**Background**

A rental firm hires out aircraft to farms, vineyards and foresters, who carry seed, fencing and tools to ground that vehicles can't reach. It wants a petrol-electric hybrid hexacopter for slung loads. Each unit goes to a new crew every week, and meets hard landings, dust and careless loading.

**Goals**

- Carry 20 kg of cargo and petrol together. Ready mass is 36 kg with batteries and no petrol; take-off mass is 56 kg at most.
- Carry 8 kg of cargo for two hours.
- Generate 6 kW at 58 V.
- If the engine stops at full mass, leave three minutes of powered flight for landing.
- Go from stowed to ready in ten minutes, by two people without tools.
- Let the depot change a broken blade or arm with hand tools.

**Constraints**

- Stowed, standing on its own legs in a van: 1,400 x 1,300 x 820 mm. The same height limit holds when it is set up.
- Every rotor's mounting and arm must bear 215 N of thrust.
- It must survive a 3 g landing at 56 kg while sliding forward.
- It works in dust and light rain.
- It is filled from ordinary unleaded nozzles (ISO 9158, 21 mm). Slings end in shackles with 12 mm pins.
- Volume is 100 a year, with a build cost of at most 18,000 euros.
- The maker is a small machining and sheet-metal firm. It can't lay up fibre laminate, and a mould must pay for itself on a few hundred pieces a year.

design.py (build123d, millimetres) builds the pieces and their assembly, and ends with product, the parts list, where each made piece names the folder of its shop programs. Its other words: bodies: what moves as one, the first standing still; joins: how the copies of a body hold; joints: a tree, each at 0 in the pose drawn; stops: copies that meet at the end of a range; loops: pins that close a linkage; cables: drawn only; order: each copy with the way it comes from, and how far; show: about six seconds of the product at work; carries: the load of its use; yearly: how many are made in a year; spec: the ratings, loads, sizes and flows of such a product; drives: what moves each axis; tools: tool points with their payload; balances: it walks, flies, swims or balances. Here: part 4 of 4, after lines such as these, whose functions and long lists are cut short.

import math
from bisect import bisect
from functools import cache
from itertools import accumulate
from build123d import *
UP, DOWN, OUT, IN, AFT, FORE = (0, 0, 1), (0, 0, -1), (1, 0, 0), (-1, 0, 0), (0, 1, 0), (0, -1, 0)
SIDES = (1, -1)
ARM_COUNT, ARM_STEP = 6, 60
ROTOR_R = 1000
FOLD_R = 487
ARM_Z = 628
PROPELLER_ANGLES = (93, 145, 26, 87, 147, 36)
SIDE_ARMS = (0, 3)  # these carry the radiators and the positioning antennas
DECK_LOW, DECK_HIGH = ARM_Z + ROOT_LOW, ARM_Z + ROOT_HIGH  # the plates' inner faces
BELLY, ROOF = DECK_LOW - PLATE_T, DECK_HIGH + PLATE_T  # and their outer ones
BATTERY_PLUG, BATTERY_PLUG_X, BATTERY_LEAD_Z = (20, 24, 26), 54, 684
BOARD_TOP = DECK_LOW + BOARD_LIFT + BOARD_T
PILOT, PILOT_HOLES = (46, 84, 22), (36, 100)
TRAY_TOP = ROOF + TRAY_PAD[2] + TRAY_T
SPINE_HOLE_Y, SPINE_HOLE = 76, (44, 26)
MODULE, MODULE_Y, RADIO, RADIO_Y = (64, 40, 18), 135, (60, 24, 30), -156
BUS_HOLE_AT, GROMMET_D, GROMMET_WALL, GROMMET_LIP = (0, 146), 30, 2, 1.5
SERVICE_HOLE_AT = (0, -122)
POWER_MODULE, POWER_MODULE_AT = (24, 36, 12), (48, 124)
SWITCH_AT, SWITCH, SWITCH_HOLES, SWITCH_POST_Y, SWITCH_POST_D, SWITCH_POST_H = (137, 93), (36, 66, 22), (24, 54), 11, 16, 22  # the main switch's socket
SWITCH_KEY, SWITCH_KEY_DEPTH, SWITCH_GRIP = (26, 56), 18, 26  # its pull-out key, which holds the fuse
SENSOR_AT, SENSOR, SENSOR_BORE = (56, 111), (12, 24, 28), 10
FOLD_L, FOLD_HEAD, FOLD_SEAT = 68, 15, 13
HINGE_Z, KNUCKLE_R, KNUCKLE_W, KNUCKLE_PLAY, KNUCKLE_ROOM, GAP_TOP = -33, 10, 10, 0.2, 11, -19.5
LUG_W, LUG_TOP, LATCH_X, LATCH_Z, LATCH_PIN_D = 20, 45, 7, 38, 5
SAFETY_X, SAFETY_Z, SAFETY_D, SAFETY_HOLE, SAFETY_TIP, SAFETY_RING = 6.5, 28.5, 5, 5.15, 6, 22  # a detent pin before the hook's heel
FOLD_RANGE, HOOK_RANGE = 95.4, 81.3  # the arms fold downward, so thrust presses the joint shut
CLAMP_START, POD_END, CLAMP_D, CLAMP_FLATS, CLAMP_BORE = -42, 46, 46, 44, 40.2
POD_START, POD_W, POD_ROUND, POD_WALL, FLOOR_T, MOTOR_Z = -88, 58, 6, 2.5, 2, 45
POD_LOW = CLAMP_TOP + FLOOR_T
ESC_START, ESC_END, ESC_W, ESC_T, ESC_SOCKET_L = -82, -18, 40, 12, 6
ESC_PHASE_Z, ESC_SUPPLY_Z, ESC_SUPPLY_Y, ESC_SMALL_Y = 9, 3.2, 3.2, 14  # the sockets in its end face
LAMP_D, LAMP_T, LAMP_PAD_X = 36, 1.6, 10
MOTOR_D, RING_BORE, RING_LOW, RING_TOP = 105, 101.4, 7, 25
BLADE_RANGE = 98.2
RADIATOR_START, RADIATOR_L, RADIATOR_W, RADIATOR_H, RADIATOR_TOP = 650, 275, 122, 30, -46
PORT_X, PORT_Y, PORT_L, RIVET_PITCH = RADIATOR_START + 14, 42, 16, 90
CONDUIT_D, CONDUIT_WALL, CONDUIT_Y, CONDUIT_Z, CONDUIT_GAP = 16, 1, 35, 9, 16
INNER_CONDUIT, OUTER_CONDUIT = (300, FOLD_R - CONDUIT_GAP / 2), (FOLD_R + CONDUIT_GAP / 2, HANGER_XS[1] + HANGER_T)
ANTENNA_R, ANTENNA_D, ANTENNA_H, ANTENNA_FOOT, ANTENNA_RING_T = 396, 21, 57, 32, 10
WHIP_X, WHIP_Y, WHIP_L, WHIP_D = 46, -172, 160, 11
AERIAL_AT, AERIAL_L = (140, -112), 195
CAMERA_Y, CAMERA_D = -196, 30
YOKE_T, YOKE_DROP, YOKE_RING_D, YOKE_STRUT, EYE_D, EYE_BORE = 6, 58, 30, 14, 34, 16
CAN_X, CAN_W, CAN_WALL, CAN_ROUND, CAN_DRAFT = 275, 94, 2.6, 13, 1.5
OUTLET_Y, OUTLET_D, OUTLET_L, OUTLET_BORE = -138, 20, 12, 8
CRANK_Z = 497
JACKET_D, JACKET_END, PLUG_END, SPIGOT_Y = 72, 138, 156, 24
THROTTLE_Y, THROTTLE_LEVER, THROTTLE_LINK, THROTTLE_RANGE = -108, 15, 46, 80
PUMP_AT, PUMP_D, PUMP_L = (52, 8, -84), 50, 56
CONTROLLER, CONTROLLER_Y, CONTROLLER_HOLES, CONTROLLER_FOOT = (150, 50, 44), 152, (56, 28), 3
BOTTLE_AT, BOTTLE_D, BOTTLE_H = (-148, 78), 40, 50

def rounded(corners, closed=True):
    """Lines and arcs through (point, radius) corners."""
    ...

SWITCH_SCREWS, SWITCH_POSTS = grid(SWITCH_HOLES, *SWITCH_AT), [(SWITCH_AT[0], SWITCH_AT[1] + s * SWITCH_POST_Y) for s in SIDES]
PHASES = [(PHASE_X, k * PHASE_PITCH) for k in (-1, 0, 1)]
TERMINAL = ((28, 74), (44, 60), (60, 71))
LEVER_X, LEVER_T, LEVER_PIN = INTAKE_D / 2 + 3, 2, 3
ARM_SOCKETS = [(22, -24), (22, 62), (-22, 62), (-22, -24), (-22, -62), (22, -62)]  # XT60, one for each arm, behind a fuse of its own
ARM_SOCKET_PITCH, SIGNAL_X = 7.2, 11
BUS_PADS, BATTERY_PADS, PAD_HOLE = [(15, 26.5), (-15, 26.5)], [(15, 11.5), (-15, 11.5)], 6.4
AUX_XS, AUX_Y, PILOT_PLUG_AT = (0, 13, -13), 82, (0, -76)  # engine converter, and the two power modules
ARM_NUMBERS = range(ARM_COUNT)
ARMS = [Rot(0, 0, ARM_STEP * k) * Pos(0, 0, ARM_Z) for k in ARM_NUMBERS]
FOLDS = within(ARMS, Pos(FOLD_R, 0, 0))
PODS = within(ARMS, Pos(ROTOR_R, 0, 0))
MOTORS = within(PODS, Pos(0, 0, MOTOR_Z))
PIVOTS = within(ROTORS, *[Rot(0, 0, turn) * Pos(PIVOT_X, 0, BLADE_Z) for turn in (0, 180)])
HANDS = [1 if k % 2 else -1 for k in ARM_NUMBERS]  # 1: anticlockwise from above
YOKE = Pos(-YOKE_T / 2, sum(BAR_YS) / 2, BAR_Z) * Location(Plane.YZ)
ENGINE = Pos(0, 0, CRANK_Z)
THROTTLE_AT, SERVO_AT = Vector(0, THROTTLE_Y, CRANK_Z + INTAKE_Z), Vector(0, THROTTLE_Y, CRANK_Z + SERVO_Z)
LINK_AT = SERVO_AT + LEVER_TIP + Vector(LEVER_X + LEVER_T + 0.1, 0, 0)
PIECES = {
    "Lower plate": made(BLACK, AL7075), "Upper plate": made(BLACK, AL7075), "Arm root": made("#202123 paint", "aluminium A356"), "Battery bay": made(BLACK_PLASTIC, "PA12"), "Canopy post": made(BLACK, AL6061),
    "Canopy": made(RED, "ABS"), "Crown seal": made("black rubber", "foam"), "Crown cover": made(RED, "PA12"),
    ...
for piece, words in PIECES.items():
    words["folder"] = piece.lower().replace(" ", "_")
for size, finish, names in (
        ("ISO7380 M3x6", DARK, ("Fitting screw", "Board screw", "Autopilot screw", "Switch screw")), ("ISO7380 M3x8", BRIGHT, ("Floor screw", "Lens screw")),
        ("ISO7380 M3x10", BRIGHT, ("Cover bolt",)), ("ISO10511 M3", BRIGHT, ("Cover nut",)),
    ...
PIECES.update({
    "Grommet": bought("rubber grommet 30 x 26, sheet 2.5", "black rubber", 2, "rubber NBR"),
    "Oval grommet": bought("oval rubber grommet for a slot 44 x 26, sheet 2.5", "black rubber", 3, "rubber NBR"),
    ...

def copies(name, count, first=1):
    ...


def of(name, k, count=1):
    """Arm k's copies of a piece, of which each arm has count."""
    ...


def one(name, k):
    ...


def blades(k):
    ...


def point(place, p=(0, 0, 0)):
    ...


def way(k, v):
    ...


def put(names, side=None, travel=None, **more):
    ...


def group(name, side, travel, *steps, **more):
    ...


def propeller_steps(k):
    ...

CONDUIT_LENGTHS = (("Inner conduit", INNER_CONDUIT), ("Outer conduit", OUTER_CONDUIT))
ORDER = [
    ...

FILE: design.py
    *group("autopilot", UP, 10, put("Autopilot tray-1"), put("Autopilot-1", UP, 10), put(copies("Autopilot screw", 4), UP, 10)),
    put(copies("Battery", 2), UP, 70), put(copies("Keeper spacer", 4), UP, 15),
    *[step for n in range(2) for step in group(f"keeper {n + 1}", UP, 30, put(one("Battery keeper", n)), put(one("Keeper pad", n), DOWN, 10))],
    put(copies("Keeper nut", 4), UP, 10),
    put("Canopy spacer-1", AFT, 10), put("Canopy spacer-2", FORE, 10),
    *group("canopy", UP, 115, put("Canopy-1"), put("Crown seal-1", UP, 10), put("Crown cover-1", UP, 15), put(copies("Cover screw", 2), DOWN, 15), put(copies("Cover bolt", 3), UP, 15), put(copies("Cover nut", 3), DOWN, 10)),
    put(copies("Canopy screw", 4)[::2], AFT, 15), put(copies("Canopy screw", 4)[1::2], FORE, 15),
    *[step for k in ARM_NUMBERS for step in propeller_steps(k)],
    put("Main switch key-1", path=[[0, 0, -SWITCH_KEY_DEPTH - 4], [250, 0, 0]]),
]

# A rotor lifts 92 N (56 kg in all) at 2,200 rpm and 3.9 N m, and 165 N at 2,950 rpm and 7 N m; its motor gives 0.095 N m an ampere.
BODIES, JOINTS, STOPS, DRIVES, JOINS = {"frame": ["Lower plate-1"]}, [], [], [], []
CROSSWISE = [HANDS[k] * ((180 - PROPELLER_ANGLES[k] + ARM_STEP * k) % 180 - 90) for k in ARM_NUMBERS]  # turns a propeller across its arm
for k in ARM_NUMBERS:
    n, inner, outer = k + 1, one("Fold half", 2 * k), one("Fold half", 2 * k + 1)
    BODIES[f"arm {n}"] = [outer, *of("Hinge bush", 2 * k + 1, 2), *[one(p, 2 * k + 1) for p in ("Latch pin", "Fold pinch screw", "Fold washer", "Fold bolt", "Fold nut")],
                          *[one(p, k) for p in ("Arm tube", "Pod clamp", "Pod washer", "Pod bolt", "Pod nut", "Pod floor", "Motor controller", "Pod housing", "Lamp lens", "Lamp board", "Motor base", "Bearing wave spring", "Motor stator")],
                          *[c for p, count in (("Pod pinch screw", 2), ("Pod screw", 4), ("Floor screw", 2), ("Lens screw", 2), ("Motor screw", 4), ("Bearing outer ring", 2)) for c in of(p, k, count)]]
    BODIES[f"hook {n}"], BODIES[f"safety pin {n}"] = [one("Latch hook", k)], [one("Safety pin", k)]
    BODIES[f"rotor {n}"] = [*[one(p, k) for p in ("Motor shaft", "Bearing spacer", "Bearing sleeve", "Shaft washer", "Shaft screw", "Magnet ring", "Motor bell", "Propeller hub", "Propeller cap")],
                            *[c for p, count in (("Bearing inner ring", 2), ("Propeller screw", 4), ("Blade bolt", 2), ("Thrust washer", 4), ("Blade wave washer", 2)) for c in of(p, k, count)]]
    JOINTS += [{"name": f"safety pin {n}", "type": "slide", "on": "frame", "moves": f"safety pin {n}", "at": point(FOLDS[k], (-SAFETY_X, 0, SAFETY_Z)), "axis": way(k, AFT), "range": [0, LUG_W], "comes_out": True},
               {"name": f"latch {n}", "type": "hinge", "on": "frame", "moves": f"hook {n}", "at": point(FOLDS[k], (-LATCH_X, 0, LATCH_Z)), "axis": way(k, FORE), "range": [0, HOOK_RANGE],
                "after": {f"safety pin {n}": LUG_W}, "holds_by": [one("Latch wave washer", k), one("Latch hook", k)]},
               {"name": f"fold {n}", "type": "hinge", "on": "frame", "moves": f"arm {n}", "at": point(FOLDS[k], (0, 0, HINGE_Z)), "axis": way(k, AFT), "range": [0, FOLD_RANGE],
                "after": {f"safety pin {n}": LUG_W, f"latch {n}": HOOK_RANGE, f"rotor {n}": CROSSWISE[k]}, "holds_by": [one("Latch hook", k), one("Latch pin", 2 * k + 1)]},
               {"name": f"rotor {n}", "type": "hinge", "on": f"arm {n}", "moves": f"rotor {n}", "at": point(MOTORS[k]), "axis": [0, 0, HANDS[k]]}]
    STOPS += [{"joint": f"fold {n}", "at": end, "between": [outer, inner]} for end in (0, FOLD_RANGE)]
    STOPS += [{"joint": f"safety pin {n}", "at": 0, "between": [one("Safety pin", k), inner]}]
    STOPS += [{"joint": f"latch {n}", "at": 0, "between": [one("Latch hook", k), one("Latch pin", 2 * k + 1)]}, {"joint": f"latch {n}", "at": HOOK_RANGE, "between": [one("Latch hook", k), inner]}]
    for letter, blade, bush, pivot in zip("ab", blades(k), of("Blade bush", k, 2), PIVOTS[2 * k:]):
        BODIES[f"blade {n}{letter}"] = [blade, bush]
        JOINS.append([bush, blade, "press"])
        JOINTS.append({"name": f"blade {n}{letter}", "type": "hinge", "on": f"rotor {n}", "moves": f"blade {n}{letter}", "at": point(pivot), "axis": list(UP), "range": [-BLADE_RANGE, BLADE_RANGE],
                       "holds_by": [of("Thrust washer", k, 4)[2 * (letter == "b")], blade]})
        STOPS += [{"joint": f"blade {n}{letter}", "at": s * BLADE_RANGE, "between": [blade, one("Propeller hub", k)]} for s in SIDES]
    DRIVES.append({"joint": f"rotor {n}", "by": [one("Motor stator", k), one("Magnet ring", k)], "rated": 4.3, "peak": 7.6, "speed": 3800 * 6})
    JOINS += [*[[half, one(p, k), how] for half, p in ((inner, "Arm root"), (outer, "Arm tube")) for how in ("clamp", "glue")],  # epoxy fills the seat where the slit doesn't reach
              [one("Pod clamp", k), one("Arm tube", k), "clamp"], *[[washer, inner, "glue"] for washer in of("Friction washer", k, 2)],
              *[[bush, one("Fold half", h), "press"] for h in (2 * k, 2 * k + 1) for bush in (*of("Hinge bush", h, 2), one("Latch pin", h))],  # the bushes are sold oversize for H7, and drawn as fitted
              [one("Bearing outer ring", 2 * k), one("Motor base", k), "press"], *[[ring, one("Motor shaft", k), "press"] for ring in of("Bearing inner ring", k, 2)],
              [one("Motor shaft", k), one("Motor bell", k), "press"],
              *[[screw, one(p, k), "glue"] for name, count, p in (("Shaft screw", 1, "Motor shaft"), ("Propeller screw", 4, "Motor bell"), ("Blade bolt", 2, "Propeller hub")) for screw in of(name, k, count)],  # thread locker
              [one("Magnet ring", k), one("Motor bell", k), "glue"], [one("Motor stator", k), one("Motor base", k), "glue"],
              [one("Motor controller", k), one("Pod floor", k), "glue"], [one("Lamp board", k), one("Lamp lens", k), "glue"]]
for c, k in enumerate(SIDE_ARMS):
    BODIES[f"arm {k + 1}"] += [one("Radiator", c), one("Outer conduit", c), *of("Edge bush", 2 * c + 1, 2), *of("Radiator hanger", c, 2), *of("Hanger screw", c, 2), *of("Radiator screw", c, 4)]
    JOINS += [*[[h, one("Arm tube", k), "clamp"] for h in of("Radiator hanger", c, 2)], [one("Antenna clamp", c), one("Arm root", k), "clamp"],
              [one("Inner conduit", c), one("Antenna clamp", c), "glue"], *[[one("Outer conduit", c), h, "glue"] for h in of("Radiator hanger", c, 2)],
              *[[bush, one(name, c), "glue"] for n, (name, _) in enumerate(CONDUIT_LENGTHS) for bush in of("Edge bush", 2 * c + n, 2)]]
for n in range(2):
    JOINS += [[one("Gear rail", n), one("Landing frame", n), "weld"], *[[s, one("Landing frame", n), how] for s in of("Skid sleeve", n, 2) for how in ("snap", "glue")], *[[one("Bar plug", n + m), one("Cross bar", n), "weld"] for m in (0, 2)],
              ["Cargo yoke-1", one("Cross bar", n), "clamp"], [one("Battery pad", n), "Lower plate-1", "glue"], [one("Keeper pad", n), one("Battery keeper", n), "glue"],
              [one("Damping pad", n), "Upper plate-1", "glue"], [one("Damping pad", n), "Autopilot tray-1", "glue"],
              [one("Battery bay", n), "Lower plate-1", "glue"], [one("Power module", n), "Upper plate-1", "glue"], [one("Canopy spacer", n), one("Canopy post", n), "glue"],
              [one("Grommet", n), "Lower plate-1", "snap"], [one("Oval grommet", n), "Upper plate-1", "snap"], *[[one(neck, n), one("Fuel can", n), "weld"] for neck in ("Filler neck", "Outlet neck")]]
JOINS += [[stud, "Lower plate-1" if n < 8 else "Upper plate-1", "press"] for n, stud in enumerate(copies("Plate stud", 12))]
JOINS += [["Positioning receiver-1", "Upper plate-1", "glue"], ["Converter-1", "Upper plate-1", "glue"], ["Radio-1", "Lower plate-1", "glue"], ["Current sensor-1", "Lower plate-1", "glue"], ["Crown seal-1", "Canopy-1", "glue"]]  # adhesive tape, as under the foam pads
JOINS += [["Cable tie-1", "Arm tube-1", "tie"], ["Main switch key-1", "Main switch socket-1", "snap"]]
BODIES["arm 1"].append("Cable tie-1")
BODIES.update({"crank": ["Crankshaft-1", "Generator rotor-1"], "horn": ["Servo horn-1"], "link": ["Throttle link-1"], "butterfly": ["Throttle valve-1"]})
JOINTS += [{"name": "crankshaft", "type": "hinge", "on": "frame", "moves": "crank", "at": point(ENGINE), "axis": list(AFT)},
           {"name": "throttle", "type": "hinge", "on": "frame", "moves": "horn", "at": list(SERVO_AT + Vector(LEVER_X, 0, 0)), "axis": list(OUT), "range": [0, THROTTLE_RANGE]},
           {"name": "throttle link", "type": "hinge", "on": "horn", "moves": "link", "at": list(LINK_AT), "axis": list(OUT)},
           {"name": "butterfly", "type": "hinge", "on": "frame", "moves": "butterfly", "at": list(THROTTLE_AT), "axis": list(OUT)}]
# The pistons, which are not drawn, turn the crankshaft; the generator drives it only to start, and after that is driven by it with 10 N m
DRIVES += [{"joint": "crankshaft", "by": ["Generator stator-1", "Generator rotor-1"], "rated": 10, "peak": 12, "speed": 7500 * 6},
           {"joint": "throttle", "by": ["Throttle servo-1", "Servo horn-1"], "rated": 0.5, "peak": 1, "speed": 400}]


def run(corners, r, body="frame", place=Pos()):
    """The points and directions of a lead that is laid round corners with radius r."""
    edges = rounded([(point(place, c), r) for c in corners], closed=False)
    spots = [(e, t) for e in edges if e.geom_type == GeomType.CIRCLE for t in (0, 1)]
    return [[body, [round(v, 2) for v in e @ t], [round(v, 4) for v in e % t]] for e, t in [(edges[0], 0), *spots, (edges[-1], 1)]]


def lead(d, colour, *parts):
    return {"d": d, "finish": colour + " rubber", "through": [p for part in parts for p in part]}


def pair(corners, r, apart, body="frame", place=Pos()):
    """A red and a black core side by side."""
    return [lead(1.8, colour, run([tuple(Vector(c) + Vector(apart) * s) for c in corners], r, body, place)) for s, colour in zip(SIDES, ("red", "black"))]


def arm_leads(k):
    """Plus, minus and signal from the power board through root, fold and tube to the controller; phases and lamp lead in the pod."""
    (x, y), body, leads = ARM_SOCKETS[k], f"arm {k + 1}", []
    s, end, side_arm = math.copysign(1, x), math.copysign(1, y), k in SIDE_ARMS
    socket, level = ESC_END + ESC_SOCKET_L, POD_LOW + ESC_SUPPLY_Z
    for n, (d, colour, across, high, turn_x) in enumerate(((4.6, "red", ESC_SUPPLY_Y, -9, 35), (4.6, "black", -ESC_SUPPLY_Y, -9, 35), (2.5, "white", -7.6, -9, 24))):
        start = (x, y + end * (n - 0.5) * ARM_SOCKET_PITCH) if n < 2 else (s * SIGNAL_X, y)
        lane, r = DECK_LOW + (45 if side_arm else 30) + 5 * n, 3.3 * d
        hub = [(*start, BOARD_TOP), (*start, lane), (start[0], end * 102, lane)] + [(s * 125, end * 102, lane)] * side_arm
        root = [point(ARMS[k], p) for p in ((125 if side_arm else 136, across, lane - ARM_Z), (170, across, lane - ARM_Z), (235, across, lane - ARM_Z - 14 * side_arm), (310, across, high), (FOLD_R - FOLD_HEAD, across, high))]
        slack = [(FOLD_R + 55 + 34 * w - ROTOR_R, across, high * (-1) ** w) for w in range(13)]  # waves in the tube pay out what the fold takes
        pod = [(FOLD_R + FOLD_HEAD - ROTOR_R, across, high), *slack, (turn_x, across, high), (turn_x, across, level), (socket, across if n < 2 else -ESC_SMALL_Y, level)]
        leads.append(lead(d, colour, run(hub + root, r), run(pod, 18 if n < 2 else 9, body, PODS[k])))
    leads += [lead(3.5, "black", run([(socket, y, POD_LOW + ESC_PHASE_Z), (x, y, POD_LOW + ESC_PHASE_Z), (x, y, MOTOR_Z + RING_LOW - 2.8)], 11, body, PODS[k])) for x, y in PHASES]
    return leads + [lead(1.6, colour, run([(socket, ESC_SMALL_Y + s, level), (28, 7.6 + s, level), (28, 7.6 + s, LAMP_PAD_X), (39, 7.6 + s, LAMP_PAD_X), (POD_END - LAMP_T, 1.8 * s, LAMP_PAD_X)], 5, body, PODS[k]))
                    for s, colour in zip(SIDES, ("black", "red"))]


def coolant_hose(k, y, sag):
    s, barb = 1 - 2 * SIDE_ARMS.index(k), ARM_Z + RADIATOR_TOP - RADIATOR_H - PORT_L
    corners = [(PLUG_END, math.copysign(SPIGOT_Y, y), CRANK_Z), (PLUG_END + 150, y, sag[0]), (505, y, sag[1]), (PORT_X - 40, y, sag[2]), (PORT_X, y, barb)]
    ways = [OUT, (1, 0, -0.3), (1, 0, 0.1), (1, 0, 0.75), (0.2, 0, 1)]
    spots = [["frame" if x < FOLD_R else f"arm {k + 1}", [s * x, y, z], [s * w[0], w[1], w[2]]] for (x, y, z), w in zip(corners, ways)]
    return {"d": 12, "finish": "#0b4fb5 rubber", "through": spots}


def sensor_leads(k):
    """From the generator controller through both conduits to the radiator's temperature sensor."""
    s, y, z, end = 1 - 2 * SIDE_ARMS.index(k), CONDUIT_Y, ARM_Z + CONDUIT_Z, RADIATOR_START + RADIATOR_L - 5
    gap, bight = CONDUIT_GAP / 2 - 5.5, ARM_Z + HINGE_Z - 9  # at the fold they hang in a bight beside the hinge's axis, and so keep their length
    leg = lambda w: [(FOLD_R + w * gap, y, z), (FOLD_R + w * gap, y + 2, z - 16), (FOLD_R + w * 7, y + 6, bight + 16), (FOLD_R + w * 7, y + 6, bight), (FOLD_R + w, y + 6, bight)]
    inner = [(66, 132, BELLY - CONTROLLER_FOOT - CONTROLLER[2]), (66, 132, 520), (190, 134, 520), (262, 48, 590), (280, y + 2, z), (INNER_CONDUIT[0], y, z), *leg(-1)]
    outer = [*leg(1)[::-1], (end, y, z), (end, y, ARM_Z + RADIATOR_TOP)]
    halves = (pair([(s * x, y, z) for x, y, z in corners], 5.5, AFT, body) for corners, body in ((inner, "frame"), (outer, f"arm {k + 1}")))
    return [{**a, "through": a["through"] + b["through"]} for a, b in zip(*halves)]


def side_leads(s):
    """Battery leads (to the board, to the main switch, thermistor), a 5 V supply, ignition lead, antenna coax, fuel hose and level sensor lead of one side."""
    under, lid = BELLY - CONTROLLER_FOOT - CONTROLLER[2], ROOF + 6
    mirror_x = lambda corners: [(s * x, y, z) for x, y, z in corners]
    up_the_can = lambda dy: [(CAN_X - 22, OUTLET_Y + dy, 43.5), (220, OUTLET_Y + dy, 43.5), (220, -100 + dy, 120), (220, 10 + dy, 150), (220, 10 + dy, 340)]
    slack_loop = [(-CAN_X, OUTLET_Y - 22, 43.5), (-CAN_X, -345, 25), (-130, -400, 14), (-85, -290, 14), (-160, -140, 30), (-220, 10, 110), (-220, 10, 200)]
    to_pump = [(185, 8, 413), (108, 8, 413)] if s > 0 else [(190, 52, 400), (-84, 52, 400), (-84, 24.5, 400)]
    (x, y), plug, rise, module = BATTERY_PADS[s < 0], s * (BATTERY_PLUG_X - BATTERY_PLUG[0] / 2), s * SPINE_HOLE_Y, POWER_MODULE_AT[1] - POWER_MODULE[1] / 2
    link, post, ring = [(plug, rise + 4 * s, BATTERY_LEAD_Z), (15 * s, rise + 4 * s, BATTERY_LEAD_Z)], SWITCH_POSTS[s < 0], DECK_LOW + SENSOR[2] / 2
    through_ring = [(15, rise + 4, 645), (15, SENSOR_AT[1], ring), (75, SENSOR_AT[1], ring), (100, post[1], ring), (post[0] - SWITCH_POST_D / 2, post[1], ring)]
    link += through_ring if s > 0 else [(-15, rise - 4, 640), (-10, 104, 650), (115, 104, 650), (*post, 650), (*post, BELLY + SWITCH_POST_H)]
    return [lead(7, "red" if s > 0 else "black", run([(x, y, BOARD_TOP), (x, y, 640), (x, rise - 4 * s, 640), (x, rise - 4 * s, BATTERY_LEAD_Z), (plug, rise - 4 * s, BATTERY_LEAD_Z)], 21)),
            lead(7, "black" if s > 0 else "red", run(link, 21)),
            lead(2.4, "white", run([(plug, rise, BATTERY_LEAD_Z - 8), (4 * s, rise, BATTERY_LEAD_Z - 8), (4 * s, rise, 634), (7 * s, BUS_HOLE_AT[1] - 7, 634), (7 * s, BUS_HOLE_AT[1] - 7, BELLY - CONTROLLER_FOOT)], 8)),
            *pair(mirror_x([(AUX_XS[1], AUX_Y, BOARD_TOP), (AUX_XS[1], AUX_Y, ROOF + 8), (POWER_MODULE_AT[0] - 6, 96, ROOF + 8), (POWER_MODULE_AT[0] - 6, module, ROOF + 8)]), 6, OUT),
            *pair(mirror_x([(POWER_MODULE_AT[0], module, ROOF + 8), (POWER_MODULE_AT[0], 97, ROOF + 8), (28, 94, ROOF + 16), (19, 60, TRAY_TOP + 12), (19, PILOT[1] / 2, TRAY_TOP + 12)]), 6, OUT),
            lead(5, "grey", run(mirror_x([(70, 140, under), (70, 140, 528), (108, 52, 528), (190, 36, 568), (194, -50, 570), (PLUG_END - 8, -50, 570), (PLUG_END - 8, 0, 562), (PLUG_END - 8, 0, CRANK_Z + 22)]), 15.5)),
            lead(2.8, "black", run(mirror_x([(ANTENNA_R - ANTENNA_D / 2, 0, ARM_Z + 36), (350, 0, ARM_Z + 25), (270, 0, ARM_Z + 30), (245, 0, lid), (124, 0, lid), (124, -MODULE_Y + 15, lid), (90, -MODULE_Y, lid), (MODULE[0] / 2, -MODULE_Y, lid)]), 12)),
            lead(6, "#d8d8d0", run(mirror_x(up_the_can(0) + to_pump), 20)) if s > 0 else lead(6, "#d8d8d0", run(slack_loop, 55), run(mirror_x([(220, 10, 260), *up_the_can(0)[-1:], *to_pump]), 20)),
            lead(2, "black", run(mirror_x([(CAN_X - 14, OUTLET_Y, 50), *[(x, y + 6, z + 6) for x, y, z in up_the_can(0)[1:]], (190, 70, 420), (50, 150, 480), (50, 150, under)]), 10)),
            *pair(mirror_x([(60, 140, under), (60, 140, 490), (98, 110, 460), (98, 70, 425), (98, 27, 425)]), 12, OUT),
            lead(2.8, "black", run(mirror_x([(WHIP_X, WHIP_Y, DECK_LOW + 6), (WHIP_X, WHIP_Y, 626), (20, WHIP_Y - 6, 644), (20, RADIO_Y, 650), (20, RADIO_Y, DECK_LOW + RADIO[2])]), 8.5))]


# Rails. 58 V, 103 A: generator (3 phases, 10 mm2) > generator controller (rectifier, starter) > 2 x 16 mm2 > power board; both batteries float on it (51.8 V, 16 mm2, 300 A for seconds).
#   They lie in series through the main switch under the hub, whose key holds their 300 A fuse: 130 A in a hover without the engine, which they bear for 4 minutes.
#   A ring sensor on that link and the packs' thermistors report to the generator controller, which lowers its voltage to keep the charge under 24 A (2 C).
#   A hover at the 56 kg limit takes 110 A: the batteries add 0.4 kW until 2.5 kg of petrol is burnt, about 35 minutes and a fifth of their charge.
#   58 V, 18 A in hover and 50 A peak: power board > 60 A fuse > XT60 and 2 x 6 mm2 in each arm > motor controller (80 A) > 3 plugged phase leads > stator. Sensorless: no encoder, no brake. 12 V, 0.1 A: motor controller > two-core lead > lamp board.
#   12 V, 5 A: power board (own fuse) > converter > generator controller > ignition leads, injector, throttle servo, fuel pump and coolant pump, each by its own lead; the level sensors and the radiators' temperature sensors report to it.
#   5 V, 2 x 3 A: power board (a fuse and a latching plug for each) > two power modules, either of which is enough > autopilot > receiver, radio and camera. CAN: autopilot > generator controller, and autopilot > power board > a signal lead to each motor controller.
#   Stop: pulling the main switch's key parts the batteries, and its interlock contact opens the generator controller's kill input, so the whole bus is dead.
#   In the air the radio's switched output opens the same input by a lead of its own and leaves the rotors on the batteries; the motor controllers stop when disarmed or without a signal.
# Coolant: pump > galleries in the generator set > jackets > hose > radiator > hose > set. Petrol: each can > pump > injector. Plugs at the leads' ends, all cable ties but one and braided sleeves at the folds are not drawn
PILOT_Z, PILOT_END, MODULE_FACE, CONTROLLER_TOP, CONTROLLER_FACE = TRAY_TOP + 12, PILOT[1] / 2, MODULE_Y - MODULE[1] / 2, BELLY - CONTROLLER_FOOT, CONTROLLER_Y - CONTROLLER[1] / 2
CABLES = [
    *[one_lead for k in ARM_NUMBERS for one_lead in arm_leads(k)], *[one_lead for s in SIDES for one_lead in side_leads(s)], *[one_lead for k in SIDE_ARMS for one_lead in sensor_leads(k)],
    coolant_hose(0, -PORT_Y, (450, 428, 472)), coolant_hose(0, PORT_Y, (490, 446, 478)), coolant_hose(3, -PORT_Y, (440, 436, 494)), coolant_hose(3, PORT_Y, (452, 410, 460)),
    *[lead(8, colour, run([(x / 3, BUS_HOLE_AT[1] + 3, CONTROLLER_TOP), (x / 3, BUS_HOLE_AT[1] + 3, 650), (x, y, 650), (x, y, BOARD_TOP)], 26)) for (x, y), colour in zip(BUS_PADS, ("red", "black"))],
    *[lead(5.5, "black", run([(x, y, CRANK_Z + z) for y, z in ((TERMINAL[1][1], 66), (72, 66), (94, 85), (116, 66), (CONTROLLER_FACE, 66))], 17)) for x in (58, 64, 70)],  # arched: the engine moves on its mounts
    *[lead(2.4, colour, run([(x, AUX_Y, BOARD_TOP), (x, AUX_Y, ROOF + 12), (x, MODULE_FACE, ROOF + 12)], 8)) for x, colour in ((-1.25, "red"), (1.25, "black"))],
    lead(2.4, "white", run([(SENSOR_AT[0] - SENSOR[0] / 2, SENSOR_AT[1] + 9, 625), (8, BUS_HOLE_AT[1] - 3, 625), (8, BUS_HOLE_AT[1] - 3, CONTROLLER_TOP)], 8)),
    *pair([(SWITCH_AT[0] - SWITCH[0] / 2, 110, 586), (95, 110, 586), (88, 135, 586), (CONTROLLER[0] / 2, 135, 586)], 6, UP),  # interlock
    *pair([(-4, RADIO_Y + RADIO[1] / 2, 630), (-4, BUS_HOLE_AT[1] - 9, 630), (-4, BUS_HOLE_AT[1] - 9, CONTROLLER_TOP)], 6, OUT),  # radio kill
    lead(3.5, "yellow", run([(6, MODULE_FACE, ROOF + 12), (6, SPINE_HOLE_Y + 4, ROOF + 12), (4, SPINE_HOLE_Y + 6, 626), (3, BUS_HOLE_AT[1] - 6, 626), (3, BUS_HOLE_AT[1] - 6, CONTROLLER_TOP)], 11)),
    lead(3, "white", run([(-4, PILOT_END, PILOT_Z + 4), (-14, SPINE_HOLE_Y + 4, PILOT_Z + 4), (-4, SPINE_HOLE_Y + 6, 626), (-3, BUS_HOLE_AT[1] - 6, 626), (-3, BUS_HOLE_AT[1] - 6, CONTROLLER_TOP)], 10)),
    lead(4, "white", run([(0, -PILOT_END, PILOT_Z), (*PILOT_PLUG_AT, PILOT_Z), (*PILOT_PLUG_AT, BOARD_TOP)], 13)),
    lead(3, "white", run([(16, -PILOT_END, PILOT_Z), (16, -70, PILOT_Z), (16, -95, ROOF + 10), (16, -MODULE_FACE, ROOF + 10)], 10)),
    *pair([(20, -PILOT_END, PILOT_Z), (20, -70, PILOT_Z), (20, -95, ROOF + 10), (20, -MODULE_FACE, ROOF + 10)], 10, OUT),
    *pair([(7, -PILOT_END, PILOT_Z), (7, -SPINE_HOLE_Y - 4, PILOT_Z), (7, -SPINE_HOLE_Y - 4, 626), (7, RADIO_Y + RADIO[1] / 2, 626)], 10, OUT),
    *pair([(-2, CAMERA_Y + 28, 580), (-2, SERVICE_HOLE_AT[1], 580), (-2, SERVICE_HOLE_AT[1], 620), (-2, RADIO_Y + RADIO[1] / 2, 620)], 10, OUT),
    lead(3, "white", run([(-6, -PILOT_END, PILOT_Z), (-6, -SPINE_HOLE_Y - 4, PILOT_Z), (-6, -SPINE_HOLE_Y - 4, 626), (-6, RADIO_Y + RADIO[1] / 2, 626)], 10)),
    lead(3, "black", run([(4, CAMERA_Y + 28, 580), (4, SERVICE_HOLE_AT[1], 580), (4, SERVICE_HOLE_AT[1], 622), (4, RADIO_Y + RADIO[1] / 2, 622)], 10)),
    lead(2.8, "black", run([(*AERIAL_AT, DECK_LOW + 6), (*AERIAL_AT, 622), (122, -101, 622), (60, -104, 618), (20, -125, 618), (20, RADIO_Y + RADIO[1] / 2, 618)], 8.5)),
    *pair([(-10, CONTROLLER_FACE, 590), (-30, -92, 590), (-30, -92, SERVO_AT.Z), (LEVER_X - 38, -92, SERVO_AT.Z)], 10, (0.7, 0.7, 0.7)),
    *pair([(-20, CONTROLLER_FACE, 590), (-40, -76, 590), (-40, -76, THROTTLE_AT.Z + 8)], 10, OUT),
    lead(9, "#3a2a24", run([(64, PUMP_AT[1], 390), (64, PUMP_AT[1], 358), (-24, -76, 358), (-24, -76, 430), (-40, -76, 480), (-40, -76, THROTTLE_AT.Z - 8)], 27)),  # petrol to the injector in a fire sleeve, under the crankcase and up between the silencers
    lead(6, "#0b2f8a", run([(*BOTTLE_AT, BELLY - BOTTLE_H - 12), (*BOTTLE_AT, 505), (-110, 66, CRANK_Z), (-110, JACKET_D / 2, CRANK_Z)], 19)),
]


def all_arms(joint, value):
    return {joint.format(k + 1): value(k) if callable(value) else value for k in ARM_NUMBERS}

def stowed(out):
    """Propellers across their arms, and both blades of each laid back along the arm."""
    back = lambda k: 1 if (PROPELLER_ANGLES[k] + HANDS[k] * CROSSWISE[k] - ARM_STEP * k) % 360 < 180 else -1
    return {**all_arms("rotor {}", lambda k: out * CROSSWISE[k]), **all_arms("blade {}a", lambda k: out * 90 * back(k)), **all_arms("blade {}b", lambda k: -out * 90 * back(k))}


product = {
    "name": "Petrol-electric hybrid hexacopter",
    "yearly": 100,
    "balances": True,
    "pieces": PIECES,
    "bodies": BODIES,
    "joins": JOINS,
    "joints": JOINTS,
    "stops": STOPS,
    "loops": [{"between": ["link", "butterfly"], "at": list(LINK_AT + Vector(0, 0, THROTTLE_LINK)), "axis": list(OUT)}],
    "drives": DRIVES,
    "tools": [{"on": "Cargo yoke-1", "at": point(YOKE, (0, -YOKE_DROP - EYE_BORE / 2, YOKE_T / 2)), "payload_kg": 20}],
    "carries": [{"on": ["Cargo yoke-1"], "newtons": 200}],
    "cables": CABLES,
    "order": ORDER,
    "show": [{"light": True, "seconds": 0.3},
             {"move": {"crankshaft": 720, **all_arms("rotor {}", 180)}, "seconds": 1},
             {"move": {"throttle": THROTTLE_RANGE, "crankshaft": 3600, **all_arms("rotor {}", 1440)}, "seconds": 2, "steady": True},
             {"move": {"throttle": 0, "crankshaft": 3960, **stowed(1), **all_arms("rotor {}", lambda k: 1800 + CROSSWISE[k]), **all_arms("safety pin {}", LUG_W)}, "seconds": 1.2},
             {"move": all_arms("latch {}", HOOK_RANGE), "seconds": 0.4},
             {"move": all_arms("fold {}", FOLD_RANGE), "seconds": 1.5}],
    "spec": {"grams": 36000, "volts": 58, "watts": 6000,  # ready mass with batteries and without fuel
             "loads": [{"on": "Propeller hub-1", "newtons": 215, "way": list(UP)}]},
}
